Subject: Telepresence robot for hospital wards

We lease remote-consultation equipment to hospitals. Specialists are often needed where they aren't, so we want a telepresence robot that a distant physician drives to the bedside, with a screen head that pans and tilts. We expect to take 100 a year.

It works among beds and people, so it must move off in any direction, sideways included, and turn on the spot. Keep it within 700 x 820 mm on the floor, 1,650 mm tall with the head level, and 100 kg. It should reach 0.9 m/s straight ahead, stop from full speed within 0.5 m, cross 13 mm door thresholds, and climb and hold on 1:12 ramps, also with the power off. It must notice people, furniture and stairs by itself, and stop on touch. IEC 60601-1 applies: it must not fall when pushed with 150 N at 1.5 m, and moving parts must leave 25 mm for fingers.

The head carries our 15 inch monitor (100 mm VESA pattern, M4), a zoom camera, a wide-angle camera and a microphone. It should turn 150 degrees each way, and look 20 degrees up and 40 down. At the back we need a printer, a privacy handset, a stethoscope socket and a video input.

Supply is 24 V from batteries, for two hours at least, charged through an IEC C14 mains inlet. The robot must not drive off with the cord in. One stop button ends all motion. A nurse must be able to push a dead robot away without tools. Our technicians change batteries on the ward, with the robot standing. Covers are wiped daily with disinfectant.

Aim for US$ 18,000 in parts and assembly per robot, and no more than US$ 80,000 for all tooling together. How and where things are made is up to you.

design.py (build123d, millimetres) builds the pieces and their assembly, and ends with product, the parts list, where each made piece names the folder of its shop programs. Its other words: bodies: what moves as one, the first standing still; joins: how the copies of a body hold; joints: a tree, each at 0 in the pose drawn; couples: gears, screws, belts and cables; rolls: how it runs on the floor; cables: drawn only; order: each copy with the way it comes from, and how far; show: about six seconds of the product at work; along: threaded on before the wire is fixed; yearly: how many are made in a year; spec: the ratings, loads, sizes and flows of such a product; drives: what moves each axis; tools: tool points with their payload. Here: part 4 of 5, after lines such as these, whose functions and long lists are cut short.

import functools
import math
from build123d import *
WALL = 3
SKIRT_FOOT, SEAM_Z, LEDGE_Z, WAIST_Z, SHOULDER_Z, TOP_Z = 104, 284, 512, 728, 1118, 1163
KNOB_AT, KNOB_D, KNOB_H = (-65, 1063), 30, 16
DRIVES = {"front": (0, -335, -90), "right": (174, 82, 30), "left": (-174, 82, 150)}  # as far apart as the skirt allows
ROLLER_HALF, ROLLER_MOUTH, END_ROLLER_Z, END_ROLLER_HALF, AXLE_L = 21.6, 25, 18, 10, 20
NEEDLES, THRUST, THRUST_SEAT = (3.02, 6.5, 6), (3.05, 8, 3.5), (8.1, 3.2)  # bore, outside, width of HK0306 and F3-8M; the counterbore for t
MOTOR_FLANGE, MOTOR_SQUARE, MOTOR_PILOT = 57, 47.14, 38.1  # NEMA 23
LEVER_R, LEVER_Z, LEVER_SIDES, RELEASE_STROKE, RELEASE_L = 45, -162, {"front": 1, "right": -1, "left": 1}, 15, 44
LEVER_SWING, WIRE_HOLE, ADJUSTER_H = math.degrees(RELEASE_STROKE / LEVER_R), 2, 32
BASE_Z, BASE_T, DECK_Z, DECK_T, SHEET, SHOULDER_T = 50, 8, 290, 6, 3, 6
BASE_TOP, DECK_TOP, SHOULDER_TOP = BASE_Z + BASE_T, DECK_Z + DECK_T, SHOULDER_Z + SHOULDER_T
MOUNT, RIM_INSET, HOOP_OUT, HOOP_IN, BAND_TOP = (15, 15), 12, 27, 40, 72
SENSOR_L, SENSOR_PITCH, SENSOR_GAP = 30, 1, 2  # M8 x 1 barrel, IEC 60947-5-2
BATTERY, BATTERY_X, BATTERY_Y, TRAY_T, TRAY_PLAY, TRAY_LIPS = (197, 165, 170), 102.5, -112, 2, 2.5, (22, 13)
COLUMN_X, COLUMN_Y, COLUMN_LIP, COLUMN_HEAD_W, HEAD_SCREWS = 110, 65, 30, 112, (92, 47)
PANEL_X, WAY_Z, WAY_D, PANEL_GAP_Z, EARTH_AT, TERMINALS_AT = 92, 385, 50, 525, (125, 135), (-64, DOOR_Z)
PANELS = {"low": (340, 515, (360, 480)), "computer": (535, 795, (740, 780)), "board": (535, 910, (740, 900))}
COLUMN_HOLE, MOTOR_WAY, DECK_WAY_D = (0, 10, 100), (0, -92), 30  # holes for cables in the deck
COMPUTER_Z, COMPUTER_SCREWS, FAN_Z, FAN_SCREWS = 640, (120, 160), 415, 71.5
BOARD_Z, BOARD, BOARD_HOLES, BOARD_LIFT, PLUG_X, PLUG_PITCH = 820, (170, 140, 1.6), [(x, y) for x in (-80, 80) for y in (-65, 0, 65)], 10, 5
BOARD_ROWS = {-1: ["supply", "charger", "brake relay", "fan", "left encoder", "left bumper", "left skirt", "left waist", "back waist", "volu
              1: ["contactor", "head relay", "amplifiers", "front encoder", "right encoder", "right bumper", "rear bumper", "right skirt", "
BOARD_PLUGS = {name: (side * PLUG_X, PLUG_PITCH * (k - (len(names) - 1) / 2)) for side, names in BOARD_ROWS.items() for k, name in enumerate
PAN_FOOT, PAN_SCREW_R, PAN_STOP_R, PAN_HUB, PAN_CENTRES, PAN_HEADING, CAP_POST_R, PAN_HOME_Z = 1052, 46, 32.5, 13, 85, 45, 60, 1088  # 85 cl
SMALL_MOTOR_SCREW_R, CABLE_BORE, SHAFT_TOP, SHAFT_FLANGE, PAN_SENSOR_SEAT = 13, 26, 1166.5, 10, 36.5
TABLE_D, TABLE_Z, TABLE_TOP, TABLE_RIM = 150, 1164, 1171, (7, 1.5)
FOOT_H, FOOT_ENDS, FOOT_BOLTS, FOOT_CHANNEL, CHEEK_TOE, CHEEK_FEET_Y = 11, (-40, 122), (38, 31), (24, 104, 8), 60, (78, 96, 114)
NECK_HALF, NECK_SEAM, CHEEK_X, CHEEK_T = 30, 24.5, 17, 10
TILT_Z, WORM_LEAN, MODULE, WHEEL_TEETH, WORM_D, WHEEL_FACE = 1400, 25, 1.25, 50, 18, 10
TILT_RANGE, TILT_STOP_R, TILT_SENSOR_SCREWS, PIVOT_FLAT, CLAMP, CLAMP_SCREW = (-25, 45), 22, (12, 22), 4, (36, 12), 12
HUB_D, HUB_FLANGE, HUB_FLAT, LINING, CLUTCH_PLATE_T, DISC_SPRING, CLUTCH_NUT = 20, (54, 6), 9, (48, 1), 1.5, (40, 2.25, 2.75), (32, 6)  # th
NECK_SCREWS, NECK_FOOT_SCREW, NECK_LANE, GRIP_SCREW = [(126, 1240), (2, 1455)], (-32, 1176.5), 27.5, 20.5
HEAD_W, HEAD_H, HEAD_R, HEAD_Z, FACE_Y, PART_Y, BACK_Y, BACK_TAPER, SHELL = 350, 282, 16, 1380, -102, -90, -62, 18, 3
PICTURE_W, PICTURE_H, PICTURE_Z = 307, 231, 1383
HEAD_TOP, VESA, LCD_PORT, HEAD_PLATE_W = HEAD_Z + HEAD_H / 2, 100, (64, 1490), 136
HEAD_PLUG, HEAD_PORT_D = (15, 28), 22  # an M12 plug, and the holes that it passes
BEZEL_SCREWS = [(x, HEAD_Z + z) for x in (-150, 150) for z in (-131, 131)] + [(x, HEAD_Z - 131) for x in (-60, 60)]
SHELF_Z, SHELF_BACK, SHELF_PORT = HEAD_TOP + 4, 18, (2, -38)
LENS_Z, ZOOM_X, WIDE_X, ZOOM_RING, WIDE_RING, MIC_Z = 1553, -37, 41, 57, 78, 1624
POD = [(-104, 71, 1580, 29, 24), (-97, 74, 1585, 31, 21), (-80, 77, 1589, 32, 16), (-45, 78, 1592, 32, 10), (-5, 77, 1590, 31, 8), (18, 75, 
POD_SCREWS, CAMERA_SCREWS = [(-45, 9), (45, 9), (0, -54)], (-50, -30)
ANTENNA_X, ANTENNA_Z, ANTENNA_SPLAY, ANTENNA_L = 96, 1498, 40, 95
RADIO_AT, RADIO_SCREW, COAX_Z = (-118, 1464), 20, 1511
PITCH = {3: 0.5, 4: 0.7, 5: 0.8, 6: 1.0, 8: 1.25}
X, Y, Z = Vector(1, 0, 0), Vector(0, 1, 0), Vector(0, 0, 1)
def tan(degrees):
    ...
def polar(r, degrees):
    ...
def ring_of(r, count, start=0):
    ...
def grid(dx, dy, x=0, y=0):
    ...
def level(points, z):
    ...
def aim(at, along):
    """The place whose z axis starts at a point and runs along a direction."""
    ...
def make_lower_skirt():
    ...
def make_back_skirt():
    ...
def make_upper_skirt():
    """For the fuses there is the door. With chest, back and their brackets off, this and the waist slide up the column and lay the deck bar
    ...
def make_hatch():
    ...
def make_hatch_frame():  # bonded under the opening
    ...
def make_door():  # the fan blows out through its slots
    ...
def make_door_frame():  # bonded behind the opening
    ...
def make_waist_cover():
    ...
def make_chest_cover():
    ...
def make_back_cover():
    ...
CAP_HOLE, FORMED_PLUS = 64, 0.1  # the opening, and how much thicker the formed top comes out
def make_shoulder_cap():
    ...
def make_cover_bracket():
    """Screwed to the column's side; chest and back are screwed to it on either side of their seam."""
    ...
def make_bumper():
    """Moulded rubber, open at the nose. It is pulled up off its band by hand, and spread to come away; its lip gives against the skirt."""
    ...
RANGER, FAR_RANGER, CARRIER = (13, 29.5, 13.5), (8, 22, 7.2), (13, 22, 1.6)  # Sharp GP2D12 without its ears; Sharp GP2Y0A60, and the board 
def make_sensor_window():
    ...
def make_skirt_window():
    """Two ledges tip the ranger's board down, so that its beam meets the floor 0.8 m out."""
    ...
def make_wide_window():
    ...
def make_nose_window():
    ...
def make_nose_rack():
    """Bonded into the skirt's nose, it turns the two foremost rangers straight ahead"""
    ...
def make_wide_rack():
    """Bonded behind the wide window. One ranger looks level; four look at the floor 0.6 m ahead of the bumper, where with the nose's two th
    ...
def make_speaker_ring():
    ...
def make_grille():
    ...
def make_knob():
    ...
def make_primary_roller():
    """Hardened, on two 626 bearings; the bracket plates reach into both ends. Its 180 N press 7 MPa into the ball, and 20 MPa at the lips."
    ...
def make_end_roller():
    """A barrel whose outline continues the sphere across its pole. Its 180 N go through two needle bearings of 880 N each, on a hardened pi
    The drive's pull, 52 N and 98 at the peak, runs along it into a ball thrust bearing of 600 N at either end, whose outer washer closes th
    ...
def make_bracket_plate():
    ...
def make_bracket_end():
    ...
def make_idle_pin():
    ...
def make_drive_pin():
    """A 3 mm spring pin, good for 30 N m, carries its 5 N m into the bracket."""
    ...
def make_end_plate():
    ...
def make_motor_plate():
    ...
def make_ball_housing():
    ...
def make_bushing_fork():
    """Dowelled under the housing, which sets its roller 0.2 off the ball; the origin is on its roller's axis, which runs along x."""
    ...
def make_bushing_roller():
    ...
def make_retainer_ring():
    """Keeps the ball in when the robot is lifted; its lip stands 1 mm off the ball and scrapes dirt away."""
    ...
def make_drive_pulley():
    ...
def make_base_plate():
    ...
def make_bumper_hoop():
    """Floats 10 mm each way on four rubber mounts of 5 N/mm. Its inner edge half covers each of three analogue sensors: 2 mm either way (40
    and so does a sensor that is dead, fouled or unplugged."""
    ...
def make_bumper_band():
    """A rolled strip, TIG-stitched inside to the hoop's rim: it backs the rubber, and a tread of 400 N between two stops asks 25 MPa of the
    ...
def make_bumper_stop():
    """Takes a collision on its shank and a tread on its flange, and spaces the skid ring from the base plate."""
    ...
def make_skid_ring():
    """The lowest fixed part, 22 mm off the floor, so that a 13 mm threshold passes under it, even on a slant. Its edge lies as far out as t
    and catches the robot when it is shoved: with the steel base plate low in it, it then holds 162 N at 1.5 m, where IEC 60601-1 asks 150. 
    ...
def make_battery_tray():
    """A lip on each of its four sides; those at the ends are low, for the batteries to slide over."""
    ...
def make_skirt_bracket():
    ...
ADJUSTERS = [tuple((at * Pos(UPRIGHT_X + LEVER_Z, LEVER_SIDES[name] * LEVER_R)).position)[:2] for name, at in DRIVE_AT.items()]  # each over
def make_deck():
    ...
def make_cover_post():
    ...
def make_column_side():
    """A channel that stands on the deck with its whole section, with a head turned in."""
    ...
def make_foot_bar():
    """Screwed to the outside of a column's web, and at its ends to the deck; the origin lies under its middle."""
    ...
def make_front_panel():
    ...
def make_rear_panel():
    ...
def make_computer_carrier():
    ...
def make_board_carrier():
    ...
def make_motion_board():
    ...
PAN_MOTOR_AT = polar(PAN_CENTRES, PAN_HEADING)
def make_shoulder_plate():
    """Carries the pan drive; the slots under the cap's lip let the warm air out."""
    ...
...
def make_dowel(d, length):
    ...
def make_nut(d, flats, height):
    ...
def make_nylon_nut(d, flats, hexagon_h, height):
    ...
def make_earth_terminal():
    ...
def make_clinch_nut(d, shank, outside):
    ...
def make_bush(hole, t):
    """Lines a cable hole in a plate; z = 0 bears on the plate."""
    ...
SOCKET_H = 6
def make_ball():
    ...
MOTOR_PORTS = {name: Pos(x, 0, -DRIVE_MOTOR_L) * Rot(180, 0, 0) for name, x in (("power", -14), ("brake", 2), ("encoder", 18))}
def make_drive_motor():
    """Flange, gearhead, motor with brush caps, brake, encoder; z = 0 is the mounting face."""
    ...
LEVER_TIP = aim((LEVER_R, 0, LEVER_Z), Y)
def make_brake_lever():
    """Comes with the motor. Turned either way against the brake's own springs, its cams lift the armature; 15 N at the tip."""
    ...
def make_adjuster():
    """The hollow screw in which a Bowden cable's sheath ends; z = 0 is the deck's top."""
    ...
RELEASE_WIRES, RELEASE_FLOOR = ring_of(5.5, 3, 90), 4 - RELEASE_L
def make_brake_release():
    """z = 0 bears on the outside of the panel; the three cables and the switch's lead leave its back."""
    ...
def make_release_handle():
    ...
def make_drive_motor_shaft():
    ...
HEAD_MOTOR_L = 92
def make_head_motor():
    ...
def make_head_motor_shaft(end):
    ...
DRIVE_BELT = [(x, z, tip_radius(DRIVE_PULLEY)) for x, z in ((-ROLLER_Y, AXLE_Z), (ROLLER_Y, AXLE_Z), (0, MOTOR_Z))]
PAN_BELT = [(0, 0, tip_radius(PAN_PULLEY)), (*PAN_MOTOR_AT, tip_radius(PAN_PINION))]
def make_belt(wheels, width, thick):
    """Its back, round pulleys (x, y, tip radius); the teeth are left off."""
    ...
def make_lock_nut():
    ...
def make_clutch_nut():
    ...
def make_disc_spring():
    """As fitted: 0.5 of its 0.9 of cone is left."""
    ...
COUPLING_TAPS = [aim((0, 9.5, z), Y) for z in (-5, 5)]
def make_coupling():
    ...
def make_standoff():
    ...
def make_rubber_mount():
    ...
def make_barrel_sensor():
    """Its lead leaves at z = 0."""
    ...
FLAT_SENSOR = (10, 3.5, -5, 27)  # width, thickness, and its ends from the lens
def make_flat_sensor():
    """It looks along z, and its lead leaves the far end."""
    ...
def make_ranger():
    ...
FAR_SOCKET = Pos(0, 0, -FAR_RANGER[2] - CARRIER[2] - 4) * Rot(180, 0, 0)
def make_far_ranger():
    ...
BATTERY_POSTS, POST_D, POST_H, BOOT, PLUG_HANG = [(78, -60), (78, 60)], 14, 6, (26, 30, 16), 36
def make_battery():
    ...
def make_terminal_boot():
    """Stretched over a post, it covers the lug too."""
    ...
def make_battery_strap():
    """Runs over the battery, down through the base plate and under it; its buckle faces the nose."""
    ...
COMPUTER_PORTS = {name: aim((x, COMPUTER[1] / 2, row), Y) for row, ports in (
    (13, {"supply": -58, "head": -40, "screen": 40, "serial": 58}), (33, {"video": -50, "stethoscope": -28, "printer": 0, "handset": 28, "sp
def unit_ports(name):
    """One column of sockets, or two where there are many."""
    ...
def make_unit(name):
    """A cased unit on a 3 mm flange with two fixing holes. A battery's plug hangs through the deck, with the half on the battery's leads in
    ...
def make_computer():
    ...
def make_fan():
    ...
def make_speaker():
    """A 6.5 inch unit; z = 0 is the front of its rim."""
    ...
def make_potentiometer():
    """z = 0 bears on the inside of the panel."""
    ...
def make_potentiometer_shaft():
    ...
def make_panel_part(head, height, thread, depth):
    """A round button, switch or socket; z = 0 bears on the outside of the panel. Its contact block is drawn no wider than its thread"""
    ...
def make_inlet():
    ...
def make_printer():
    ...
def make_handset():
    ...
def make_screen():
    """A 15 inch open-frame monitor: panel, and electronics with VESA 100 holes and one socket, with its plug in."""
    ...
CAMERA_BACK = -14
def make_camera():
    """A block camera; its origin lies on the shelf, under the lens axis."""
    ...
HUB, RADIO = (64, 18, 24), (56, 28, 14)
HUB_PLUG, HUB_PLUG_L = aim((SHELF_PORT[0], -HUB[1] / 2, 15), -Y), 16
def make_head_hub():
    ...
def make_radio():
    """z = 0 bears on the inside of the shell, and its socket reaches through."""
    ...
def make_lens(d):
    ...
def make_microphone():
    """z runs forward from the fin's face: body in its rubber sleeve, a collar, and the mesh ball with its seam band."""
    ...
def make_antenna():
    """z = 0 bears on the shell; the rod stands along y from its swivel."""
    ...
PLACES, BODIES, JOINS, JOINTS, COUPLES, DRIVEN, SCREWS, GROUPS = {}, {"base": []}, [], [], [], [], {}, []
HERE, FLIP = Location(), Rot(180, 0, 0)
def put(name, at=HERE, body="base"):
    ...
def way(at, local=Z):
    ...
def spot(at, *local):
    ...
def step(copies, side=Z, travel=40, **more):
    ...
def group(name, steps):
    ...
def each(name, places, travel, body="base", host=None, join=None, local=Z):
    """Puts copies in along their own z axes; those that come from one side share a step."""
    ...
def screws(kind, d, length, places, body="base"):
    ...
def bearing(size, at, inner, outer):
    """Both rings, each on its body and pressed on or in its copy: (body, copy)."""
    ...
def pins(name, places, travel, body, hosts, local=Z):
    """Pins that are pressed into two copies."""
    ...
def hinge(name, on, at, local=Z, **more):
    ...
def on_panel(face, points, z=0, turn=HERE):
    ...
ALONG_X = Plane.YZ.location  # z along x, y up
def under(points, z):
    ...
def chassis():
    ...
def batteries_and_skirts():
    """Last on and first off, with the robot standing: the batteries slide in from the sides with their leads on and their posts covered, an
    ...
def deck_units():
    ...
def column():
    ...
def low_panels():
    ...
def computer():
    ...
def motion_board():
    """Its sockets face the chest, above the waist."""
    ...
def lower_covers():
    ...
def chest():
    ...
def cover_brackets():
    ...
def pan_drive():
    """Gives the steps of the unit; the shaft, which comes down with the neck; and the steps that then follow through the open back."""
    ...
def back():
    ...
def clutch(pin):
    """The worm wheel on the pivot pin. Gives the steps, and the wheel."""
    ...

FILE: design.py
def neck(pan_shaft):
    left, right, shaft, axle = put("Left cheek", HERE, "pan"), put("Right cheek", HERE, "pan"), put("Worm shaft", WORM, "worm"), Pos(0, 0, TILT_Z) * ALONG_X
    hinge("tilt", "pan", axle, range=list(TILT_RANGE))
    hinge("worm", "pan", WORM)
    pin, worm = put("Pivot pin", axle, "tilt"), put("Worm", WORM, "worm")
    gear, wheel = clutch(pin)
    gear += [step(bearing("6001", aim((side * CHEEK_X, 0, TILT_Z), X * side), ("tilt", pin), ("pan", host)), X * side, 50) for side, host in ((-1, left), (1, right))]
    drive = [step(shaft), step(worm, way(WORM, -Z), 65), *pins("Spring pin 3x14", [WORM * aim((-7, 0, WORM_PIN_Z), X)], 16, "worm", (worm, shaft))]
    for at in WORM_BLOCKS:
        block = put("Worm block", at, "pan")
        drive += [step(bearing("608", at, ("worm", shaft), ("pan", block)), way(at), 27), step(block, way(at), 27)]
    coupling, motor = put("Coupling", WORM * Pos(0, 0, WORM_END - 1), "worm"), [put("Tilt motor", MOTOR_BLOCK * Rot(0, 0, 45), "pan"), put("Tilt motor shaft", MOTOR_BLOCK, "worm")]
    mounted = [step(put("Motor block", MOTOR_BLOCK, "pan")), step(motor, way(WORM, -Z), 25), *screws("Button screw", 3, 12, on_panel(MOTOR_BLOCK, ring_of(SMALL_MOTOR_SCREW_R, 4, 45), 8), "pan")]
    drive += [step(coupling, way(WORM, -Z), 12), step(group("tilt motor", mounted), way(WORM, -Z), 15)]
    drive += screws("Set screw", 3, 5, [PLACES["Coupling"][0] * at * Pos(0, 0, flat + 5 - 9.5) for at, flat in zip(COUPLING_TAPS, (2.5, WORM_FLAT))], "worm")
    sensing = [step(right), *each("Tilt sensor", [TILT_SENSOR], 10, "pan"), *screws("Button screw", 3, 10, [at * Pos(0, 0, FLAT_SENSOR[1]) for at in TILT_SENSOR_BOLTS], "pan")]
    arm = [step(left), step(group("worm wheel", gear), X, 55), {"put": [group("worm", drive)], "path": [[6 * v for v in way(WORM, Y)], [85, 0, 0]]}, *each("Cord grip", [GRIP], 40, "pan", local=X)]
    arm += [step(group("right cheek", sensing), X, 55), *screws("Flat screw", 4, 16, on_sides(CHEEK_OUT, CHEEK_SCREWS), "pan")]
    arm += [step(put("Neck foot", HERE, "pan"), -Z, 10), *screws("Flat screw", 4, 25, under(CHEEK_FEET[-1] + CHEEK_FEET[1], TABLE_TOP), "pan")]
    COUPLES.append({"follows": "worm", "drive": "tilt", "ratio": -WHEEL_TEETH, "between": [worm, wheel]})
    # 30 W at 5,500 rpm is 0.052 N m; through 14:1 at 75% and the 50:1 worm at 35% that is 9.6 N m and 47 degrees a second. The head's weight asks 3 N m; the amplifier is limited to 12
    DRIVEN.append({"joint": "tilt", "by": motor, "rated": 8, "peak": 12, "speed": 45, "brake": False})
    arm += [step(put("Turntable", HERE, "pan"), -Z, 10), step(pan_shaft, -Z, 10), *screws("Cap screw", 4, 25, under(grid(*FOOT_BOLTS), SHAFT_TOP - SHAFT_FLANGE), "pan")]
    steps = [step(group("neck", arm), Z, 160)]
    for side, name in ((-1, "Left neck cover"), (1, "Right neck cover")):
        steps += [step(put(name, HERE, "pan"), X * side, 100), *screws("Flat screw", 3, 10, on_sides(NECK_HALF, [NECK_FOOT_SCREW, *NECK_SCREWS], [side]), "pan")]
    return steps


ANTENNAS = [Pos(side * ANTENNA_X, BACK_Y, ANTENNA_Z) * Rot(0, side * ANTENNA_SPLAY, 0) * Rot(90, 180, 0) for side in (-1, 1)]


def head():
    shell = [step(put("Back shell", HERE, "tilt")), *each("Antenna", ANTENNAS, 12, "tilt"), *each("Thin nut M6", [at * Pos(0, 0, -SHELL) * FLIP for at in ANTENNAS], 8, "tilt")]
    shell += each("Radio", [Pos(RADIO_AT[0], BACK_Y - SHELL, RADIO_AT[1]) * Rot(-90, 0, 0)], 20, "tilt", local=-Z) + screws("Button screw", 3, 8, facing_back(RADIO_BOLTS, BACK_Y), "tilt")
    shelf = [step(put("Head plate", HERE, "tilt")), *each(f"Cable bush {HEAD_PORT_D}", [Pos(*SHELF_PORT, SHELF_Z - SHEET) * FLIP], 6, "tilt", "Head plate-1", "press")]
    shelf += [step([put("Zoom camera", Pos(ZOOM_X, 0, SHELF_Z), "tilt"), put("Wide camera", Pos(WIDE_X, 0, SHELF_Z), "tilt"), put("Head hub", Pos(0, HUB_BOLTS[0][1], SHELF_Z), "tilt")])]
    shelf += screws("Button screw", 3, 8, under(CAMERA_BOLTS + HUB_BOLTS, SHELF_Z - SHEET), "tilt")
    steps = shell + [step(group("cameras", shelf), Z, 210), step([put("Head arm", Pos(side * ARM_MID, 0, TILT_Z) * ALONG_X, "tilt") for side in (-1, 1)], Y, 15), *screws("Flat screw", 4, 10, ARM_SEATS, "tilt")]
    steps += [step(put("Screen", HERE, "tilt"), -Y, 55), *screws("Button screw", 4, 12, facing_back(VESA_HOLES, BACK_Y), "tilt"), step(put("Bezel", HERE, "tilt"), -Y, 45), *screws("Tapping screw", 2.9, 9.5, facing_back(BEZEL_SCREWS, BACK_Y), "tilt")]
    pod = put("Camera pod", HERE, "tilt")
    fitted = [step(pod), *each("Microphone", [aim((0, -58, MIC_Z), -Y)], 35, "tilt", pod, "glue")]
    for name, x in (("Zoom", ZOOM_X), ("Wide", WIDE_X)):
        at = aim((x, POD[0][0] - 2, LENS_Z), -Y)
        fitted += each(f"{name} ring", [at], 8, "tilt", pod, "glue") + each(f"{name} lens", [at * Pos(0, 0, RING_L[name.lower()] - 5)], 8, "tilt", f"{name} ring-1", "glue")
    steps += [step(group("pod", fitted), Z, 70), *screws("Tapping screw", 2.9, 9.5, under(POD_SCREWS, SHELF_Z - SHEET), "tilt")]
    clamps = [Pos(side * ARM_MID, 0, TILT_Z - PIVOT_FLAT) for side in (-1, 1)]
    return [step(group("head", steps), Z, 130), *each("Arm clamp", clamps, 20, "tilt", local=-Z), *screws("Cap screw", 5, 20, [at * Pos(0, y, -CLAMP[1]) * FLIP for at in clamps for y in (-CLAMP_SCREW, CLAMP_SCREW)], "tilt")]


def torso():
    steps, shaft, belting = pan_drive()
    steps += cover_brackets() + chest() + [step(put("Shoulder cap"), Z, 60), *screws("Button screw", 4, 8, level(ring_of(CAP_POST_R, 4), TOP_Z + FORMED_PLUS))]
    return steps + neck(shaft) + belting + back()


ORDER = chassis() + column() + deck_units() + low_panels() + lower_covers() + computer() + motion_board() + torso() + head() + batteries_and_skirts()


# ---------------------------------------------------------------- cables
CABLES, RED, ORANGE, GREY, INK = [], "red rubber", "orange rubber", "grey rubber", "black rubber"


def cable(d, finish, *path, radius=None):
    """A cable along corners, each rounded to a radius, or else to four diameters, where there is room. A body's name puts the corners after it on that body."""
    body, corners = "base", []
    for item in path:
        if isinstance(item, str):
            body = item
        else:
            corners.append((body, item.position if isinstance(item, Location) else Vector(item)))
    runs = [b - a for (_, a), (_, b) in zip(corners, corners[1:])]
    wants = [0] + [(radius or 4 * d) * tan(u.get_angle(v) / 2) for u, v in zip(runs, runs[1:])] + [0]
    room = [0.98 * run.length / max(a + b, 1e-6) for run, a, b in zip(runs, wants, wants[1:])]
    cuts = [0] + [want * min(1, a, b) for want, a, b in zip(wants[1:], room, room[1:])] + [0]
    through = [(corners[k + end][0], corners[k + end][1] + run.normalized() * cuts[k + end] * (1 - 2 * end), run.normalized()) for k, run in enumerate(runs) for end in (0, 1)]
    CABLES.append({"d": d, "finish": finish, "through": [[body, [round(v, 2) for v in at], [round(v, 4) for v in run]] for body, at, run in through]})


def lead(at, length):
    """A cable's end and its first corner, along a place's z."""
    return [at.position, (at * Pos(0, 0, length)).position]


def port(name, k, copy=0):
    return PLACES[name][copy] * unit_ports(name)[k] * Pos(0, 0, SOCKET_H)


def rising(at, z):
    return [at.position, (at.position.X, at.position.Y, z)]


def back_of(name, depth, length, x=0, copy=0):
    return lead(PLACES[name][copy] * Pos(x, 0, -depth) * FLIP, length)


def from_computer(name, length):
    return lead(PLACES["Computer"][0] * COMPUTER_PORTS[name] * Pos(0, 0, SOCKET_H), length)


LANE_Y, LANE_PITCH, SIDE_X, OVER_Z = -100, 4, 122, PANELS["board"][1] + 10  # leads run in front of the column, along its sides, and over the board's carrier


def from_board(name, z):
    """From a socket of the board to its lane, and along that to a height: down at the outside, or up in the middle."""
    x, up = BOARD_PLUGS[name]
    names = BOARD_ROWS[x / PLUG_X]
    lane = math.copysign(PLUG_X + 26 + LANE_PITCH * names.index(name) if z < BOARD_Z else PLUG_X - 24 - LANE_PITCH * names[::-1].index(name), x)
    return [PLACES["Motion board"][0] * Pos(x, up, BOARD[2]), (x, LANE_Y, BOARD_Z + up), (lane, LANE_Y, BOARD_Z + up), (lane, LANE_Y, z)]


def round_the_side(name, z):
    """From the board down its lane, and round the column's front corner."""
    return [*from_board(name, z), (math.copysign(SIDE_X, BOARD_PLUGS[name][0]), -68, z)]


def over_the_top(name, y):
    """From the board up its lane, and over the carrier into the column."""
    path = from_board(name, OVER_Z)
    return [*path, (path[-1][0], y, OVER_Z)]


def from_block(k, out, x):
    """From a socket of the terminal block backward, and then sideways."""
    start, corner = lead(port("Terminal block", k), out)
    return [start, corner, (x, corner.Y, corner.Z)]


def into_column(k, out, y, z):
    """From the terminal block along the column's left side, to the way in."""
    path = from_block(k, out, -SIDE_X - 2)
    return [*path, (-SIDE_X - 2, 72, path[-1][2]), (-SIDE_X - 2, y, z)]


def battery_cables():
    block, relay, fuse, plug = (functools.partial(port, name) for name in ("Terminal block", "Contactor", "Fuse holder", "Battery plug"))
    for k, boot in enumerate(PLACES["Terminal boot"]):
        at, z = boot.position, boot.position.Z + 11
        side = math.copysign(1, at.Y - BATTERY_Y)
        cable(8, INK if k % 2 else RED, (at.X, at.Y - side * BOOT[1] / 2, z), *rising(Pos(at.X, BATTERY_Y + side * 6, DECK_TOP - PLUG_HANG), z)[::-1])
    cable(8, RED, *rising(plug(1), 345), *rising(plug(0, 1), 345)[::-1])
    cable(8, RED, *rising(plug(0), 375), *rising(fuse(0), 375)[::-1])
    cable(8, INK, *from_block(1, 27, -180), *rising(plug(1, 1), block(1).position.Z)[::-1])
    cable(8, RED, *from_block(0, 37, -166), (-166, -160, block(0).position.Z), *rising(fuse(1), block(0).position.Z)[::-1])
    cable(10, ORANGE, *from_block(2, 31, -153), (-153, -135, block(2).position.Z), *rising(relay(2), block(2).position.Z)[::-1])
    for up in (-3.2, 3.2):
        cable(6, RED, *lead(block(5) * Pos(0, up), 18.5), *lead(PLACES["Main switch"][0] * Pos(0, up, -30) * FLIP, 19)[::-1])
    cable(6, ORANGE, *lead(block(4), 19), (0, 118, block(4).position.Z), port("Charger", 1))
    cable(7, INK, *back_of("Mains inlet", 25, 24, 6), *rising(port("Charger", 2), 400)[::-1])
    cable(3, "green rubber", *back_of("Mains inlet", 25, 14, -6), *rising(PLACES["Earth terminal"][0] * Pos(10, 0, 4), 330)[::-1])  # protective earth, on a screw of its own
    cable(3, GREY, *round_the_side("charger", 366), (-SIDE_X, port("Charger", 0).position.Y, 366), *rising(port("Charger", 0), 366)[::-1])
    cable(6, ORANGE, *from_block(8, 24, 170), *rising(port("Converter", 0), 400)[::-1])
    cable(4, ORANGE, *from_block(9, 14, -SIDE_X), *round_the_side("supply", block(9).position.Z)[::-1])
    cable(5, ORANGE, *into_column(7, 17, -4, WAY_Z + 14), (-88, -4, WAY_Z + 14), (-88, -4, 775), *from_computer("supply", 29)[::-1])
    brakes, head = functools.partial(port, "Brake relay"), functools.partial(port, "Head relay")
    cable(3, ORANGE, *from_block(3, 12, -132), (-132, 114, 358), *rising(brakes(4), 358)[::-1])
    cable(3, GREY, *round_the_side("brake relay", 350), *rising(brakes(0), 350)[::-1])
    cable(4, ORANGE, *from_block(6, 23, head(2).position.X), head(2))
    cable(3, GREY, *round_the_side("head relay", 350), (154, 20, 350), *rising(head(0), 350)[::-1])
    cable(3, GREY, *from_board("contactor", 410), *rising(relay(0), 410)[::-1])


def drive_cables():
    # an amplifier's sockets: supply in and out, command in and out, motor
    amp, branch = lambda axis, k: port("Amplifier", k, ["left", "front", "right", "pan", "tilt"].index(axis)), functools.partial(port, "Fuse block")
    cable(8, ORANGE, *rising(port("Contactor", 1), 384), *rising(branch(0), 384)[::-1])
    for axis, k in (("left", 1), ("front", 3), ("right", 2)):
        cable(6, ORANGE, *rising(branch(k), 356), *rising(amp(axis, 0), 356)[::-1])
    for a, b in (("left", "front"), ("front", "right")):
        cable(4, GREY, *lead(amp(a, 3), 18), *lead(amp(b, 2), 18)[::-1])
    cable(4, ORANGE, *rising(port("Head relay", 1), WAY_Z), (160, 0, WAY_Z), (80, 0, WAY_Z), *lead(amp("pan", 0), 30)[::-1])
    cable(4, GREY, *lead(amp("pan", 2), 22), (64, -12, 360), (64, -12, 320), (64, LANE_Y, 320), (64, LANE_Y, 366), *rising(amp("right", 3), 366)[::-1])
    for finish, k in ((ORANGE, 0), (GREY, 2)):
        cable(4, finish, *lead(amp("pan", k + 1), 16), *lead(amp("tilt", k), 16)[::-1])
    cable(4, GREY, *from_board("amplifiers", PANEL_GAP_Z), (-39, -8, PANEL_GAP_Z), *lead(amp("tilt", 3), 26)[::-1])
    for n, side in enumerate(DRIVES):
        at = lambda name: PLACES["Drive motor"][n] * MOTOR_PORTS[name] * Pos(0, 0, SOCKET_H)
        if side == "front":
            power, brake, encoder = lead(at("power"), 98), lead(at("brake"), 185), lead(at("encoder"), 100)
            cable(6, ORANGE, *power, (-4, MOTOR_WAY[1], 356), *rising(amp(side, 4), 356)[::-1])
            encoder = [*encoder, (4, MOTOR_WAY[1], 322), (40, LANE_Y, 380)]
        else:
            power, brake, encoder = (lead(at(name), 26) for name in MOTOR_PORTS)
            x = math.copysign(36, DRIVES[side][0])
            cable(6, ORANGE, *power, (power[1].X, power[1].Y, 320), (x, LANE_Y, 320), (x, LANE_Y, 362), *rising(amp(side, 4), 362)[::-1])
            encoder = [*encoder, (encoder[1].X, encoder[1].Y, 320), (x * 1.3, LANE_Y, 320), (x * 1.3, LANE_Y, 380)]
        cable(4, GREY, *encoder, *from_board(f"{side} encoder", 440)[::-1])
        y, z = 7 * n - 6, WAY_Z - 11
        cable(3, ORANGE, *rising(port("Brake relay", n + 1), z), (-SIDE_X - 10, y, z), (-80, y, z), (brake[1].X, brake[1].Y, z), *brake[::-1])
    outlet = lambda z, heading: lead(aim(Vector(*PAN_MOTOR_AT, z) + polar(14, heading), polar(1, heading)), 40)
    cable(4, ORANGE, *outlet(1090, -48), (96, 20, 495), *lead(amp("pan", 4), 40)[::-1])
    cable(3, GREY, *outlet(1102, -62), (85, 12, 960), *over_the_top("pan encoder", -30)[::-1])
    return amp("tilt", 4)


def release_cables():
    """Three Bowden cables, each a sheath and its wire, from the handle down the column to the brakes' levers; and the lead of the handle's switch."""
    handle = PLACES["Brake release"][0]
    for side, at, (x, y), lever in zip(DRIVES, RELEASE_WIRES, ADJUSTERS, PLACES["Brake lever"]):
        start, corner = lead(handle * Pos(*at, -RELEASE_L) * FLIP, 60)
        down = [(72, -25, 870), (72, -25, 565), (x, y, 385)] if side == "front" else [(x, y, 850)]
        cable(5, INK, start, corner, *down, (x, y, DECK_TOP + ADJUSTER_H), radius=50)
        cable(1.5, "steel", "brake release", handle * Pos(*at, RELEASE_FLOOR), "base", corner, *down, (x, y, DECK_Z), f"{side} brake lever", lever * LEVER_TIP, radius=50)
    cable(3, RED, *over_the_top("brake release", 0), *back_of("Brake release", RELEASE_L, 22)[::-1])

def sensor_cables():
    def loom(ends, *rest):
        """A lead from each ranger to the next, and from the last to the board."""
        for a, b in zip(ends, ends[1:]):
            cable(2.5, GREY, *a, *b[::-1])
        cable(3, GREY, *ends[-1], *rest)
    far, waist = [lead(at * FAR_SOCKET, 8) for at in PLACES["Far ranger"]], [lead(at * aim((0, -4, -RANGER[2] - 2), -Y), 16) for at in PLACES["Infrared ranger"]]
    for side, name, low, high in ((-1, "left", far[9::-1], waist[2::-1]), (1, "right", far[10:20], waist[3:6])):
        loom(low, (side * 200, 10, 430), (side * SIDE_X, -30, 470), *round_the_side(f"{name} skirt", 470)[::-1])
        loom(high, (side * SIDE_X, -30, 640), *round_the_side(f"{name} waist", 640)[::-1])
    loom(far[20:30], (200, 90, 430), (SIDE_X, 10, 480), *round_the_side("back skirt", 480)[::-1])
    loom(waist[6:], (-66, 76, 620), (-SIDE_X, 72, 620), *round_the_side("back waist", 620)[::-1])
    socket, y = from_board("wide window", 0)[0].position, LANE_Y - 9
    loom([lead(at * FAR_SOCKET, length) for at, length in zip(PLACES["Far ranger"][30:], (26, 10, 10, 10, 10))], (socket.X, y, WAIST_Z - 12), (socket.X, y, socket.Z), socket)
    left, right, rear, pan = PLACES["Optical sensor"]
    for name, at in (("left", left), ("right", right)):
        cable(3, GREY, *rising(at, 368), *from_board(f"{name} bumper", 420)[::-1])
    cable(3, GREY, *rising(rear, 220), (0, 45, 220), (0, 45, 328), (24, LANE_Y, 328), (24, LANE_Y, 400), *from_board("rear bumper", 470)[::-1])
    cable(3, GREY, *lead(pan, 14), (-70, 50, PAN_HOME_Z), (-70, -20, 990), *over_the_top("pan home", -30)[::-1])
    fan_y = COLUMN_Y + SHEET + 15
    cable(3, GREY, *rising(Pos(-30, fan_y, FAN_Z + 40), 488), (-SIDE_X, fan_y, 488), *round_the_side("fan", 488)[::-1])
    cable(4, GREY, *over_the_top("computer", -30), *from_computer("serial", 50)[::-1])
    cable(4, RED, *over_the_top("stop button", 62), (-56, 66, 1000), *back_of("Stop button", 36, 40)[::-1])
    cable(3, GREY, *from_board("volume", 895), (KNOB_AT[0] - 4, LANE_Y + 2, 950), *back_of("Volume control", 12, 25, -4)[::-1])


def chest_cables():
    magnet = PLACES["Speaker"][0] * Pos(0, -34, -42)
    cable(4, GREY, *from_computer("speaker", 110), (0, -20, OVER_Z), *rising(magnet, OVER_Z)[::-1])
    cable(5, GREY, *from_computer("printer", 45), *back_of("Printer", 42, 26)[::-1])
    cable(3, GREY, *from_computer("handset", 180), *back_of("Handset", 0, 40)[::-1])
    for name, up in (("Stethoscope", 200), ("Video", 170)):
        cable(4, GREY, *from_computer(name.lower(), up), *back_of(f"{name} socket", 16, 35)[::-1])


def head_cables(tilt_amp):
    def through_neck(x, y):
        """Hangs free for 200 mm under the pan shaft, to take up its twist, and lies in the foot's channel."""
        z = FOOT_TOP - 3.5
        return [(x, y, 785), "pan", (x, y, PAN_THREAD[0] - 5), (x, y, z), (x, 98, z)]
    up_the_neck = lambda name: [*(WORM * Pos(HEAD_CABLES[name][0], NECK_LANE, z) for z in (-186, 84)), "tilt"]
    plug = aim((LCD_PORT[0], BACK_Y - SHELL - SHEET + HEAD_PLUG[1], LCD_PORT[1]), Y)
    cable(7, INK, *from_computer("screen", 30), *through_neck(1.8, -8.5), *up_the_neck("screen"), (112, 30, 1502), (112, -16, LCD_PORT[1]), *lead(plug, 24)[::-1])
    hub = PLACES["Head hub"][0]
    cable(5, INK, *from_computer("head", 30), *through_neck(-4.8, -8), *up_the_neck("head"), (-80, 28, 1504), (-80, -30, 1504), (*SHELF_PORT, 1504), *lead(hub * HUB_PLUG * Pos(0, 0, HUB_PLUG_L), 17)[::-1])
    end = lambda x: lead(MOTOR_BLOCK * Pos(x, 0, -HEAD_MOTOR_L) * FLIP, 32)[::-1]
    cable(4, ORANGE, *lead(tilt_amp, 45), (-96, 20, 495), (-96, 20, 785), *through_neck(-9.5, -4), *end(-8))
    cable(3, GREY, *over_the_top("tilt encoder", -45), (32, -45, 785), *through_neck(7.5, -6), *end(8))
    home = lead(TILT_SENSOR * aim((0, FLAT_SENSOR[3], FLAT_SENSOR[1] / 2), Y), 22)
    cable(2.5, GREY, *over_the_top("tilt home", -45), (-24, -45, 785), *through_neck(10.5, -4), (10.5, 119, 1240), (home[0].X, 100, 1264), *home[::-1])
    for side in (-1, 1):
        cable(3, INK, "tilt", *lead(hub * Pos(side * 26, 0, HUB[2]), 14), (side * 26, CAMERA_BACK, SHELF_Z + 38))
        stud, socket = lead(ANTENNAS[side > 0] * Pos(0, 0, -8) * FLIP, 10), PLACES["Radio"][0] * Pos(side * 10, -RADIO[1] / 2, -RADIO[2] / 2)
        cable(1.8, INK, "tilt", *stud, *([(stud[1].X, stud[1].Y, COAX_Z), *rising(socket, COAX_Z)[::-1]] if side > 0 else rising(socket, ANTENNA_Z)[::-1]))
    radio = lead(PLACES["Radio"][0] * Pos(0, 0, HUB_PLUG_L), 13)
    cable(3, INK, "tilt", *radio, (-85, -38, COAX_Z), (-4, -38, COAX_Z), (-4, -38, SHELF_Z + 5), hub * Pos(-10, -HUB[1] / 2, 5))
    cable(3, INK, "tilt", *rising(hub * Pos(0, -4, HUB[2]), MIC_Z), PLACES["Microphone"][0] * Pos(0, 0, -30))


battery_cables()
head_cables(drive_cables())
release_cables()
sensor_cables()
chest_cables()


def copies(name, piece):
    return [at * piece for at in PLACES[name]]


if __name__ == "__main__":
    assembly = Compound(children=[
        *copies("Base plate", make_base_plate()),  # Base plate
        *copies("Rubber mount", make_rubber_mount()),  # Rubber mount
        *copies("Optical sensor", make_barrel_sensor()),  # Optical sensor
        *copies("Thin nut M8x1", make_nut(8, 13, 4)),  # Thin nut M8x1
        *copies("End plate", make_end_plate()),  # End plate
        *copies("Motor plate", make_motor_plate()),  # Motor plate
        *copies("Drive ball", make_ball()),  # Drive ball
        *copies("Bracket plate", make_bracket_plate()),  # Bracket plate
        *copies("End roller", make_end_roller()),  # End roller
        *copies("Needle bearing", make_sleeve(*NEEDLES)),  # Needle bearing
        *copies("Thrust bearing", make_sleeve(*THRUST)),  # Thrust bearing
        *copies("Dowel 3x24", make_dowel(3, 24)),  # Dowel 3x24
        *copies("Primary roller", make_primary_roller()),  # Primary roller
        *copies("Dowel 6x20", make_dowel(6, AXLE_L)),  # Dowel 6x20
        *copies("Bearing 626 inner", make_ring("626", "inner")),  # Bearing 626 inner
        *copies("Bearing 626 outer", make_ring("626", "outer")),  # Bearing 626 outer
        *copies("Bracket end", make_bracket_end()),  # Bracket end
        *copies("Idle pin", make_idle_pin()),  # Idle pin
        *copies("Dowel 3x10", make_dowel(3, 10)),  # Dowel 3x10
        *copies("Bearing 6001 inner", make_ring("6001", "inner")),  # Bearing 6001 inner
        *copies("Bearing 6001 outer", make_ring("6001", "outer")),  # Bearing 6001 outer
        *copies("Drive pin", make_drive_pin()),  # Drive pin
        *copies("Spring pin 3x22", make_dowel(3, 22)),  # Spring pin 3x22
        *copies("Flat screw M4x12", make_screw(*SCREWS["Flat screw M4x12"])),  # Flat screw M4x12
        *copies("Drive pulley", make_drive_pulley()),  # Drive pulley
        *copies("Set screw M6x16", make_screw(*SCREWS["Set screw M6x16"])),  # Set screw M6x16
        *copies("Ball housing", make_ball_housing()),  # Ball housing
        *copies("Dowel 4x16", make_dowel(4, 16)),  # Dowel 4x16
        *copies("Cap screw M6x25", make_screw(*SCREWS["Cap screw M6x25"])),  # Cap screw M6x25
        *copies("Drive motor", make_drive_motor()),  # Drive motor
        *copies("Drive motor shaft", make_drive_motor_shaft()),  # Drive motor shaft
        *copies("Brake lever", make_brake_lever()),  # Brake lever
        *copies("Drive belt", make_belt(DRIVE_BELT, 15, 1.7)),  # Drive belt
        *copies("Bushing fork", make_bushing_fork()),  # Bushing fork
        *copies("Bushing roller", make_bushing_roller()),  # Bushing roller
        *copies("Dowel 6x45", make_dowel(6, 45)),  # Dowel 6x45
        *copies("Cap screw M5x55", make_screw(*SCREWS["Cap screw M5x55"])),  # Cap screw M5x55
        *copies("Retainer ring", make_retainer_ring()),  # Retainer ring
        *copies("Button screw M4x12", make_screw(*SCREWS["Button screw M4x12"])),  # Button screw M4x12
        *copies("Battery tray", make_battery_tray()),  # Battery tray
        *copies("Button screw M4x10", make_screw(*SCREWS["Button screw M4x10"])),  # Button screw M4x10
        *copies("Deck", make_deck()),  # Deck
        *copies("Skirt bracket", make_skirt_bracket()),  # Skirt bracket
        *copies("Clinch nut M4", make_clinch_nut(4, 5.4, 7.9)),  # Clinch nut M4
        *copies("Cable adjuster", make_adjuster()),  # Cable adjuster
        *copies("Cable bush 30", make_bush(DECK_WAY_D, DECK_T)),  # Cable bush 30
        *copies("Button screw M4x8", make_screw(*SCREWS["Button screw M4x8"])),  # Button screw M4x8
        *copies("Cover post", make_cover_post()),  # Cover post
        *copies("Button screw M5x16", make_screw(*SCREWS["Button screw M5x16"])),  # Button screw M5x16
        *copies("Cap screw M6x16", make_screw(*SCREWS["Cap screw M6x16"])),  # Cap screw M6x16
        *copies("Column side", make_column_side()),  # Column side
        *copies("Clinch nut M5", make_clinch_nut(5, 6.4, 8.7)),  # Clinch nut M5
        *copies("Cable bush 50", make_bush(WAY_D, SHEET)),  # Cable bush 50
        *copies("Foot bar", make_foot_bar()),  # Foot bar
        *copies("Front panel", make_front_panel()),  # Front panel
        *copies("Rear panel", make_rear_panel()),  # Rear panel
        *copies("Amplifier", make_unit("Amplifier")),  # Amplifier
        *copies("Charger", make_unit("Charger")),  # Charger
        *copies("Converter", make_unit("Converter")),  # Converter
        *copies("Terminal block", make_unit("Terminal block")),  # Terminal block
        *copies("Contactor", make_unit("Contactor")),  # Contactor
        *copies("Brake relay", make_unit("Brake relay")),  # Brake relay
        *copies("Head relay", make_unit("Head relay")),  # Head relay
        *copies("Fuse block", make_unit("Fuse block")),  # Fuse block
        *copies("Fuse holder", make_unit("Fuse holder")),  # Fuse holder
        *copies("Battery plug", make_unit("Battery plug")),  # Battery plug
        *copies("Earth terminal", make_earth_terminal()),  # Earth terminal
        *copies("Button screw M4x6", make_screw(*SCREWS["Button screw M4x6"])),  # Button screw M4x6
        *copies("Upper skirt", make_upper_skirt()),  # Upper skirt
        *copies("Waist cover", make_waist_cover()),  # Waist cover
        *copies("Sensor window", make_sensor_window()),  # Sensor window
        *copies("Skirt window", make_skirt_window()),  # Skirt window
        *copies("Infrared ranger", make_ranger()),  # Infrared ranger
        *copies("Far ranger", make_far_ranger()),  # Far ranger
        *copies("Nose rack", make_nose_rack()),  # Nose rack
        *copies("Nose window", make_nose_window()),  # Nose window
        *copies("Wide rack", make_wide_rack()),  # Wide rack
        *copies("Hatch frame", make_hatch_frame()),  # Hatch frame
        *copies("Hatch", make_hatch()),  # Hatch
        *copies("Button screw M3x6", make_screw(*SCREWS["Button screw M3x6"])),  # Button screw M3x6
        *copies("Main switch", make_panel_part(26, 14, 22, 30)),  # Main switch
        *copies("Panel nut M22", make_nut(22, 27, 5)),  # Panel nut M22
        *copies("Door frame", make_door_frame()),  # Door frame
        *copies("Mains inlet", make_inlet()),  # Mains inlet
        *copies("Button screw M3x12", make_screw(*SCREWS["Button screw M3x12"])),  # Button screw M3x12
        *copies("Nylon nut M3", make_nylon_nut(3, 5.5, 2.4, 4)),  # Nylon nut M3
        *copies("Stud M5x25", make_screw(*SCREWS["Stud M5x25"])),  # Stud M5x25
        *copies("Fan", make_fan()),  # Fan
        *copies("Button screw M4x30", make_screw(*SCREWS["Button screw M4x30"])),  # Button screw M4x30
        *copies("Door", make_door()),  # Door
        *copies("Wide window", make_wide_window()),  # Wide window
        *copies("Button screw M5x12", make_screw(*SCREWS["Button screw M5x12"])),  # Button screw M5x12
        *copies("Computer carrier", make_computer_carrier()),  # Computer carrier
        *copies("Computer", make_computer()),  # Computer
        *copies("Cover bracket", make_cover_bracket()),  # Cover bracket
        *copies("Chest cover", make_chest_cover()),  # Chest cover
        *copies("Speaker ring", make_speaker_ring()),  # Speaker ring
        *copies("Grille", make_grille()),  # Grille
        *copies("Speaker", make_speaker()),  # Speaker
        *copies("Tapping screw 3.5x13", make_screw(*SCREWS["Tapping screw 3.5x13"])),  # Tapping screw 3.5x13
        *copies("Volume control", make_potentiometer()),  # Volume control
        *copies("Volume control shaft", make_potentiometer_shaft()),  # Volume control shaft
        *copies("Panel nut M8", make_nut(8, 11, 2)),  # Panel nut M8
        *copies("Knob", make_knob()),  # Knob
        *copies("Set screw M3x10", make_screw(*SCREWS["Set screw M3x10"])),  # Set screw M3x10
        *copies("Shoulder plate", make_shoulder_plate()),  # Shoulder plate
        *copies("Pan housing", make_pan_housing()),  # Pan housing
        *copies("Pan shaft", make_pan_shaft()),  # Pan shaft
        *copies("Bearing 6907 inner", make_ring("6907", "inner")),  # Bearing 6907 inner
        *copies("Bearing 6907 outer", make_ring("6907", "outer")),  # Bearing 6907 outer
        *copies("Pan plate", make_pan_plate()),  # Pan plate
        *copies("Spring pin 4x16", make_dowel(4, 16)),  # Spring pin 4x16
        *copies("Pan motor", make_head_motor()),  # Pan motor
        *copies("Pan motor shaft", make_head_motor_shaft(23)),  # Pan motor shaft
        *copies("Pan pulley", make_pan_pulley()),  # Pan pulley
        *copies("Button screw M3x10", make_screw(*SCREWS["Button screw M3x10"])),  # Button screw M3x10
        *copies("Lock nut", make_lock_nut()),  # Lock nut
        *copies("Pan pinion", make_pan_pinion()),  # Pan pinion
        *copies("Pan belt", make_belt(PAN_BELT, 9, 1.2)),  # Pan belt
        *copies("Set screw M5x16", make_screw(*SCREWS["Set screw M5x16"])),  # Set screw M5x16
        *copies("Set screw M4x5", make_screw(*SCREWS["Set screw M4x5"])),  # Set screw M4x5
        *copies("Cap standoff", make_standoff()),  # Cap standoff
        *copies("Board carrier", make_board_carrier()),  # Board carrier
        *copies("Board standoff", make_sleeve(3, 4.2, BOARD_LIFT)),  # Board standoff
        *copies("Motion board", make_motion_board()),  # Motion board
        *copies("Button screw M3x8", make_screw(*SCREWS["Button screw M3x8"])),  # Button screw M3x8
        *copies("Back cover", make_back_cover()),  # Back cover
        *copies("Printer", make_printer()),  # Printer
        *copies("Handset", make_handset()),  # Handset
        *copies("Stop button", make_panel_part(38, 26, 22, 36)),  # Stop button
        *copies("Brake release", make_brake_release()),  # Brake release
        *copies("Release handle", make_release_handle()),  # Release handle
        *copies("Stethoscope socket", make_panel_part(12, 5, 8, 16)),  # Stethoscope socket
        *copies("Video socket", make_panel_part(10, 12, 8, 16)),  # Video socket
        *copies("Shoulder cap", make_shoulder_cap()),  # Shoulder cap
        *copies("Turntable", make_turntable()),  # Turntable
        *copies("Neck foot", make_neck_foot()),  # Neck foot
        *copies("Flat screw M4x25", make_screw(*SCREWS["Flat screw M4x25"])),  # Flat screw M4x25
        *copies("Cap screw M4x25", make_screw(*SCREWS["Cap screw M4x25"])),  # Cap screw M4x25
        *copies("Left cheek", make_left_cheek()),  # Left cheek
        *copies("Right cheek", make_right_cheek()),  # Right cheek
        *copies("Worm", make_worm()),  # Worm
        *copies("Worm shaft", make_worm_shaft()),  # Worm shaft
        *copies("Spring pin 3x14", make_dowel(3, 14)),  # Spring pin 3x14
        *copies("Pivot pin", make_pivot_pin()),  # Pivot pin
        *copies("Worm wheel", make_worm_wheel()),  # Worm wheel
        *copies("Clutch hub", make_clutch_hub()),  # Clutch hub
        *copies("Spring pin 5x18", make_dowel(5, 18)),  # Spring pin 5x18
        *copies("Spring pin 6x18", make_dowel(6, 18)),  # Spring pin 6x18
        *copies("Clutch lining", make_sleeve(HUB_D + 0.2, *LINING)),  # Clutch lining
        *copies("Clutch plate", make_clutch_plate()),  # Clutch plate
        *copies("Disc spring", make_disc_spring()),  # Disc spring
        *copies("Clutch nut", make_clutch_nut()),  # Clutch nut
        *copies("Worm block", make_worm_block()),  # Worm block
        *copies("Bearing 608 inner", make_ring("608", "inner")),  # Bearing 608 inner
        *copies("Bearing 608 outer", make_ring("608", "outer")),  # Bearing 608 outer
        *copies("Coupling", make_coupling()),  # Coupling
        *copies("Tilt motor", make_head_motor()),  # Tilt motor
        *copies("Tilt motor shaft", make_head_motor_shaft(19)),  # Tilt motor shaft
        *copies("Motor block", make_motor_block()),  # Motor block
        *copies("Set screw M3x5", make_screw(*SCREWS["Set screw M3x5"])),  # Set screw M3x5
        *copies("Cord grip", make_cord_grip()),  # Cord grip
        *copies("Tilt sensor", make_flat_sensor()),  # Tilt sensor
        *copies("Flat screw M4x16", make_screw(*SCREWS["Flat screw M4x16"])),  # Flat screw M4x16
        *copies("Left neck cover", make_left_neck_cover()),  # Left neck cover
        *copies("Flat screw M3x10", make_screw(*SCREWS["Flat screw M3x10"])),  # Flat screw M3x10
        *copies("Right neck cover", make_right_neck_cover()),  # Right neck cover
        *copies("Back shell", make_back_shell()),  # Back shell
        *copies("Antenna", make_antenna()),  # Antenna
        *copies("Thin nut M6", make_nut(6, 10, 3)),  # Thin nut M6
        *copies("Radio", make_radio()),  # Radio
        *copies("Head plate", make_head_plate()),  # Head plate
        *copies("Head arm", make_head_arm()),  # Head arm
        *copies("Flat screw M4x10", make_screw(*SCREWS["Flat screw M4x10"])),  # Flat screw M4x10
        *copies("Screen", make_screen()),  # Screen
        *copies("Bezel", make_bezel()),  # Bezel
        *copies("Tapping screw 2.9x9.5", make_screw(*SCREWS["Tapping screw 2.9x9.5"])),  # Tapping screw 2.9x9.5
        *copies("Zoom camera", make_camera()),  # Zoom camera
        *copies("Wide camera", make_camera()),  # Wide camera
        *copies("Head hub", make_head_hub()),  # Head hub
        *copies("Cable bush 22", make_bush(HEAD_PORT_D, SHEET)),  # Cable bush 22
        *copies("Camera pod", make_camera_pod()),  # Camera pod
        *copies("Microphone", make_microphone()),  # Microphone
        *copies("Zoom ring", make_zoom_ring()),  # Zoom ring
        *copies("Zoom lens", make_lens(ZOOM_RING - 8.2)),  # Zoom lens
        *copies("Wide ring", make_wide_ring()),  # Wide ring
        *copies("Wide lens", make_lens(WIDE_RING - 8.2)),  # Wide lens
        *copies("Arm clamp", make_arm_clamp()),  # Arm clamp
        *copies("Cap screw M5x20", make_screw(*SCREWS["Cap screw M5x20"])),  # Cap screw M5x20
        *copies("Battery", make_battery()),  # Battery
        *copies("Terminal boot", make_terminal_boot()),  # Terminal boot
        *copies("Battery strap", make_battery_strap()),  # Battery strap
        *copies("Lower skirt", make_lower_skirt()),  # Lower skirt
        *copies("Back skirt", make_back_skirt()),  # Back skirt
        *copies("Bumper hoop", make_bumper_hoop()),  # Bumper hoop
        *copies("Bumper band", make_bumper_band()),  # Bumper band
        *copies("Bumper", make_bumper()),  # Bumper
        *copies("Nylon nut M4", make_nylon_nut(4, 7, 3.2, 5)),  # Nylon nut M4
        *copies("Bumper stop", make_bumper_stop()),  # Bumper stop
        *copies("Skid ring", make_skid_ring()),  # Skid ring
        *copies("Flat screw M8x40", make_screw(*SCREWS["Flat screw M8x40"])),  # Flat screw M8x40
    ])

PALE, LIGHT, BLUE, DARK, BLACK, SILVER = "#a9b2c8 paint", "#8696b6 paint", "#76839f paint", "#656c86 paint", "#252528 paint", "aluminium"
PLATE, BENT, CASED, COVER = "aluminium 6061-T6", "aluminium 5052-H32", "case-hardening steel 16MnCr5", "ABS V0"
MADE = {
    (COVER, DARK): ["Lower skirt", "Back skirt", "Upper skirt", "Door"],
    (COVER, BLUE): ["Chest cover", "Back cover"],
    (COVER, LIGHT): ["Waist cover", "Shoulder cap"],
    (COVER, PALE): ["Hatch"],
    ("ABS", "#2a2a2c plastic"): ["Speaker ring", "Knob"],
    ("PC", "#0c0c10 plastic"): ["Sensor window", "Skirt window"],
    ("acrylic", "#0c0c10 plastic"): ["Wide window", "Nose window"],
    ("PA12", "black plastic"): ["Nose rack", "Wide rack"],
    ("PA12", BLACK): ["Left neck cover", "Right neck cover", "Bezel", "Back shell", "Camera pod"],
    ("rubber EPDM", "black rubber"): ["Bumper"],
    ("acetal (POM)", "white plastic"): ["Bushing roller", "Retainer ring", "Cord grip"],
    ("mild steel S235", "zinc steel"): ["Base plate"],
    (PLATE, SILVER): ["Deck", "Shoulder plate", "Bumper stop", "Ball housing", "Motor plate", "End plate", "Bushing fork", "Drive pulley", "Cover post", "Pan housing", "Pan pulley", "Pan pinion",
                      "Pan plate", "Foot bar", "Neck foot", "Left cheek", "Right cheek", "Worm block", "Motor block", "Zoom ring"],
    (PLATE, "black anodised"): ["Turntable", "Head arm", "Wide ring"],
    (BENT, SILVER): ["Bumper hoop", "Bumper band", "Skirt bracket", "Column side", "Front panel", "Rear panel", "Computer carrier", "Board carrier", "Cover bracket", "Hatch frame", "Door frame"],
    (BENT, "black anodised"): ["Head plate"],
    ("galvanised steel DX51D", "zinc steel"): ["Battery tray"],
    ("steel DC01", BLACK): ["Grille"],
    ("mild steel S235", BLACK): ["Skid ring"],
    ("steel C45", "blackened steel"): ["Bracket plate", "Bracket end", "Drive pin", "Idle pin", "Pan shaft", "Pivot pin", "Arm clamp", "Worm shaft", "Clutch hub"],
    ("stainless steel 304", "steel"): ["Clutch plate"],
    (CASED, "steel"): ["Primary roller", "End roller"],
    ("FR4", "green plastic"): ["Motion board"],
}


def thread(d, places, depth, male=False, pitch=None):
    """Threads that run from each place along its -z."""
    return [{"male": male, "d": d, "pitch": pitch or PITCH[d], "from": spot(at), "to": spot(at, 0, 0, -depth)} for at in places]


def unit(what, grams, finish="black plastic", threads=(), **more):
    return {"bought": what, "grams": grams, "finish": finish, **({"threads": list(threads)} if threads else {}), **more}


DRIVE_MOTOR = "DC servo gearmotor 24 V 150 W, planetary 10:1, NEMA 23 flange, with spring-applied brake 24 V 0.3 N m, hand release lever and 500-line encoder"
RELEASE = "turn-to-lock pull handle 22 mm for three Bowden cables, with a position switch"
PAN_MOTOR, TILT_MOTOR = "DC servo gearmotor 24 V 20 W, planetary 25:1, with encoder", "DC servo gearmotor 24 V 30 W, 5,500 rpm, planetary 14:1, with encoder"
HEAD_MOTOR_TAPS, CAMERA_TAPS = thread(3, level(ring_of(SMALL_MOTOR_SCREW_R, 4), 0), 6), thread(3, under([(0, y) for y in CAMERA_SCREWS], 0), 6)
BOUGHT = {
    **{name: {"bought": f"{standard} {name.split()[-1]}", **({"finish": "zinc steel"} if standard == "ISO7380" else {})} for name, (standard, _, _) in SCREWS.items()},
    **{name: {"bought": f"ISO2338 {name.split()[-1]}"} for name in PLACES if name.startswith("Dowel")},
    "Dowel 3x24": unit("hardened and ground pin ISO 8734 3 x 24, 60 HRC", 1.3, "steel", material="bearing steel 100Cr6"),
    "Needle bearing": unit("drawn-cup needle bearing HK0306, 3 x 6.5 x 6, greased for life", 1, "steel"),
    "Thrust bearing": unit("miniature ball thrust bearing F3-8M, 3 x 8 x 3.5, grooved races, greased for life", 0.9, "steel", material="bearing steel 100Cr6"),
    **{f"Bearing {size} {ring}": {"bought": f"BEARING {size}"} for size in ("6001", "626", "608") for ring in ("inner", "outer")},
    "Bearing 6907 inner": unit("sealed ball bearing 6907-2RS 35 x 55 x 10", 28, "steel"), "Bearing 6907 outer": unit("sealed ball bearing 6907-2RS 35 x 55 x 10", 46, "steel"),
    **{f"Spring pin {d}x{length}": unit(f"spring pin ISO 8752 {d} x {length}", grams, "blackened steel", material="spring steel") for d, length, grams in ((3, 14, 0.5), (3, 22, 0.8), (4, 16, 1), (5, 18, 1.7), (6, 18, 2.5))},  # drawn solid
    **{f"Nylon nut M{d}": {"bought": f"ISO10511 M{d}"} for d in (3, 4)},
    "Thin nut M6": {"bought": "ISO4035 M6"}, "Thin nut M8x1": {"bought": "ISO4035 M8x1"}, "Clinch nut M4": {"bought": "CLINCH M4"}, "Clinch nut M5": {"bought": "CLINCH M5"},
    "Board standoff": {"bought": f"STANDOFF M3x{BOARD_LIFT}"},
    "Panel nut M8": unit("panel nut M8 x 0.75", 1, "steel", thread(8, [Pos(0, 0, 2)], 2, pitch=0.75)),
    "Panel nut M22": unit("panel nut M22 x 1", 3, threads=thread(22, [Pos(0, 0, 5)], 5, pitch=1)),
    "Lock nut": unit("self-locking shaft nut GUK 7, M35 x 1.5", 60, "steel", thread(35, [HERE], 11, pitch=1.5)),
    "Cap standoff": unit("hexagon standoff M4 x 36, male and female", 12, "steel", thread(4, [HERE], 6, True) + thread(4, [Pos(0, 0, TOP_Z - WALL - SHOULDER_TOP)], 10)),
    "Rubber mount": unit("rubber vibration mount 15 x 15, 45 Shore A, two studs M4 x 10", 9, "black rubber", thread(4, [Pos(0, 0, 10), Pos(0, 0, -MOUNT[1])], 10, True)),
    **{f"Cable bush {d}": unit(f"nylon cable bush for a {d} mm hole", 2) for d in (HEAD_PORT_D, DECK_WAY_D, WAY_D)},
    "Earth terminal": unit("earth ring terminal M4 with toothed washer", 1, "brass"),
    "Worm": unit("worm, module 1.25, one start, right hand, case-hardened and ground, bore 8", 40, "steel", material=CASED),
    "Worm wheel": unit("throated worm wheel, module 1.25, 50 teeth, phosphor bronze, bore 20", 245, "bronze", material="phosphor bronze"),
    "Clutch lining": unit("friction washer 20 x 48 x 1, for running in grease", 3, "#6b4a2e plastic", material="phenolic laminate"),
    "Disc spring": unit("disc spring DIN 2093 A 40, 40 x 20.4 x 2.25, free height 3.15", 16, "blackened steel", material="spring steel"),
    "Clutch nut": unit("shaft nut KM 4, M20 x 1", 19, "steel", thread(HUB_D, [HERE], CLUTCH_NUT[1], pitch=1)),
    "Coupling": unit("flexible beam coupling 19 x 20 with set screws, bores 8 and 6", 13, "aluminium", thread(3, COUPLING_TAPS, 5.5)),
    "Drive ball": unit("solid polyurethane ball 152.4 mm, 95 Shore A", 2150, "#c9a24a plastic", material="TPU"),
    "Drive belt": unit("toothed belt HTD 400-5M-15", 24, "black rubber", material="rubber"),
    "Pan belt": unit("toothed belt HTD 330-3M-9", 8, "black rubber", material="rubber"),

    "Drive motor": unit(DRIVE_MOTOR, 2500, "black paint", thread(5, level(grid(MOTOR_SQUARE, MOTOR_SQUARE), 0), 10)), "Drive motor shaft": unit(DRIVE_MOTOR, 45, "steel"), "Brake lever": unit(DRIVE_MOTOR, 30, "zinc steel"),
    "Pan motor": unit(PAN_MOTOR, 320, "steel", HEAD_MOTOR_TAPS), "Pan motor shaft": unit(PAN_MOTOR, 7, "steel"),
    "Tilt motor": unit(TILT_MOTOR, 340, "steel", HEAD_MOTOR_TAPS), "Tilt motor shaft": unit(TILT_MOTOR, 6, "steel"),
    "Battery": unit("sealed lead-acid battery 12 V 40 Ah", 13500, "#3a3a3e plastic", material="ABS"),
    "Terminal boot": unit("insulating boot over a battery lug", 14, "black rubber", material="rubber"),
    "Battery strap": unit("battery strap, 25 mm polypropylene webbing with a plastic buckle", 35, material="fabric"),
    "Battery plug": unit("keyed two-pole battery connector 50 A, panel half and lead half", 70, "grey plastic"),
    "Charger": unit("medical battery charger, 100-240 V in, 24 V 8 A out, with a drive-inhibit contact", 1100, "aluminium"),
    "Converter": unit("DC-DC converter 24 V to 12 V 150 W, current-limited, with under-voltage cut-off at 21.6 V", 320, "aluminium"),
    "Terminal block": unit("distribution terminal block 60 A with six fused ways: 15, 10, 7.5, 5 and two of 3 A", 170, "grey plastic"),
    "Fuse block": unit("fuse block with three 15 A fuses", 85),
    "Contactor": unit("contactor 60 A, coil 12 V, with a mirror contact", 200),
    "Brake relay": unit("relay module, coil 12 V 0.4 W, make contact 30 V DC 8 A, with a varistor across its three outputs", 70),
    "Head relay": unit("relay module, coil 12 V 0.4 W, make contact 30 V DC 8 A", 50),
    "Fuse holder": unit("fuse holder with 50 A fuse", 60),
    "Amplifier": unit("PWM servo amplifier 24 V, 10 A continuous, 20 A peak, +/-10 V command", 280, "#24406e paint"),
    "Computer": unit("fanless vehicle computer 12 V 45 W with VGA, USB, video capture, RS-232, audio amplifier and fused 12 V outputs", 1700, "aluminium", thread(4, under(grid(*COMPUTER_SCREWS), 0), 8)),
    "Fan": unit("fan 80 x 25, 12 V 2 W", 85),
    "Optical sensor": unit("reflective optical sensor M8 x 1, 5 V, analogue output", 10, "steel", thread(8, [HERE], SENSOR_L, True, SENSOR_PITCH)),
    "Tilt sensor": unit("flat reflective optical sensor 32 x 10 x 3.5, 5 V", 3),
    "Infrared ranger": unit("infrared distance sensor GP2D12, 5 V", 5),
    "Far ranger": unit("infrared distance sensor GP2Y0A60, 0.1 to 1.5 m, 5 V, on a board with socket", 3),
    "Mains inlet": unit("mains inlet IEC 60320 C14 with two T 4 A fuses, 250 V", 25),
    "Main switch": unit("rotary main switch 22 mm, 63 A", 60, threads=thread(22, [HERE], 30, True, 1)),
    "Stop button": unit("latching emergency stop button 22 mm", 50, "#c0281e plastic", thread(22, [HERE], 36, True, 1)),
    "Brake release": unit(RELEASE, 60, "aluminium", thread(22, [HERE], RELEASE_L, True, 1)), "Release handle": unit(RELEASE, 35, "#d8b020 plastic"),
    "Cable adjuster": unit("Bowden cable adjuster M6 x 40", 8, "zinc steel", thread(6, [Pos(0, 0, ADJUSTER_H - 10)], ADJUSTER_H - 8 + DECK_T, True)),
    "Stethoscope socket": unit("isolated panel socket for a stethoscope", 8, "steel", thread(8, [HERE], 16, True, 0.75)),
    "Video socket": unit("isolated BNC panel socket", 10, "steel", thread(8, [HERE], 16, True, 0.75)),
    "Volume control": unit("potentiometer 10 k with friction shaft", 14, "steel", thread(8, [Pos(0, 0, 7)], 7, True, 0.75)), "Volume control shaft": unit("potentiometer 10 k with friction shaft", 4, "steel"),
    "Speaker": unit("loudspeaker 6.5 inch, 4 ohm 20 W", 650, "#48484a plastic"),
    "Printer": unit("thermal panel printer 12 V", 320, "grey plastic", thread(3, under([(-56, 0), (56, 0)], 0), 7)),
    "Handset": unit("privacy handset on its wall cradle", 300, threads=thread(3, under([(0, -40), (0, 40)], 0), 7)),
    "Screen": unit("15 inch open-frame LCD monitor 12 V 20 W, video and supply on one M12 socket", 1750, "#b4b6c8 plastic", thread(4, facing_back(VESA_HOLES, BACK_Y - SHELL - SHEET), 8)),
    "Zoom camera": unit("USB zoom block camera 5 V 2.5 W", 230, threads=CAMERA_TAPS), "Wide camera": unit("USB wide-angle block camera 5 V 2 W", 170, threads=CAMERA_TAPS),
    "Zoom lens": unit("coated front glass 49 mm", 15, "#15151c plastic", material="glass"), "Wide lens": unit("wide-angle converter glass 70 mm", 45, "#101418 plastic", material="glass"),
    "Head hub": unit("powered four-port USB hub, with host and 12 V supply on one M12 socket", 45, threads=thread(3, under([(x, 0) for x, _ in HUB_BOLTS], 0), 6)),
    "Radio": unit("USB wireless LAN adapter 802.11 a/b/g, 5 V, with two antenna sockets", 30, threads=thread(3, [Pos(side * RADIO_SCREW, 0) for side in (-1, 1)], 7)),
    "Microphone": unit("directional USB microphone with mesh ball and rubber mount", 90, "#38383a plastic"),
    "Antenna": unit("swivel rod antenna 2.4 GHz with bulkhead stud", 18, threads=thread(6, [HERE], 8, True)),
}

product = {
    "name": "InTouch Health RP-7 remote presence robot",
    "yearly": 100,
    "pieces": {**{name: {"folder": name.lower().replace(" ", "_"), "material": material, "finish": finish} for (material, finish), names in MADE.items() for name in names}, **BOUGHT},
    "bodies": BODIES,
    # Bearings have the usual light fits (M7 seats, j6 or k5 journals) and dowels are m6 in H7; shoulders and neighbours keep them in. "press" is the nearest word
    # Set screws, the clutch nut and the screws of the roller brackets and arm clamps go in with threadlocker, which isn't listed
    "joins": JOINS,
    "joints": JOINTS,
    "couples": COUPLES,
    "drives": DRIVEN,
    "tools": [{"on": "Screen-1", "at": [0, FACE_Y, PICTURE_Z], "payload_kg": 0}],  # the head carries nothing but its own screen and cameras
    "rolls": {"along": [0, -1, 0], "wheels": [["right ball", "Drive ball-2"], ["left ball", "Drive ball-3"]]},
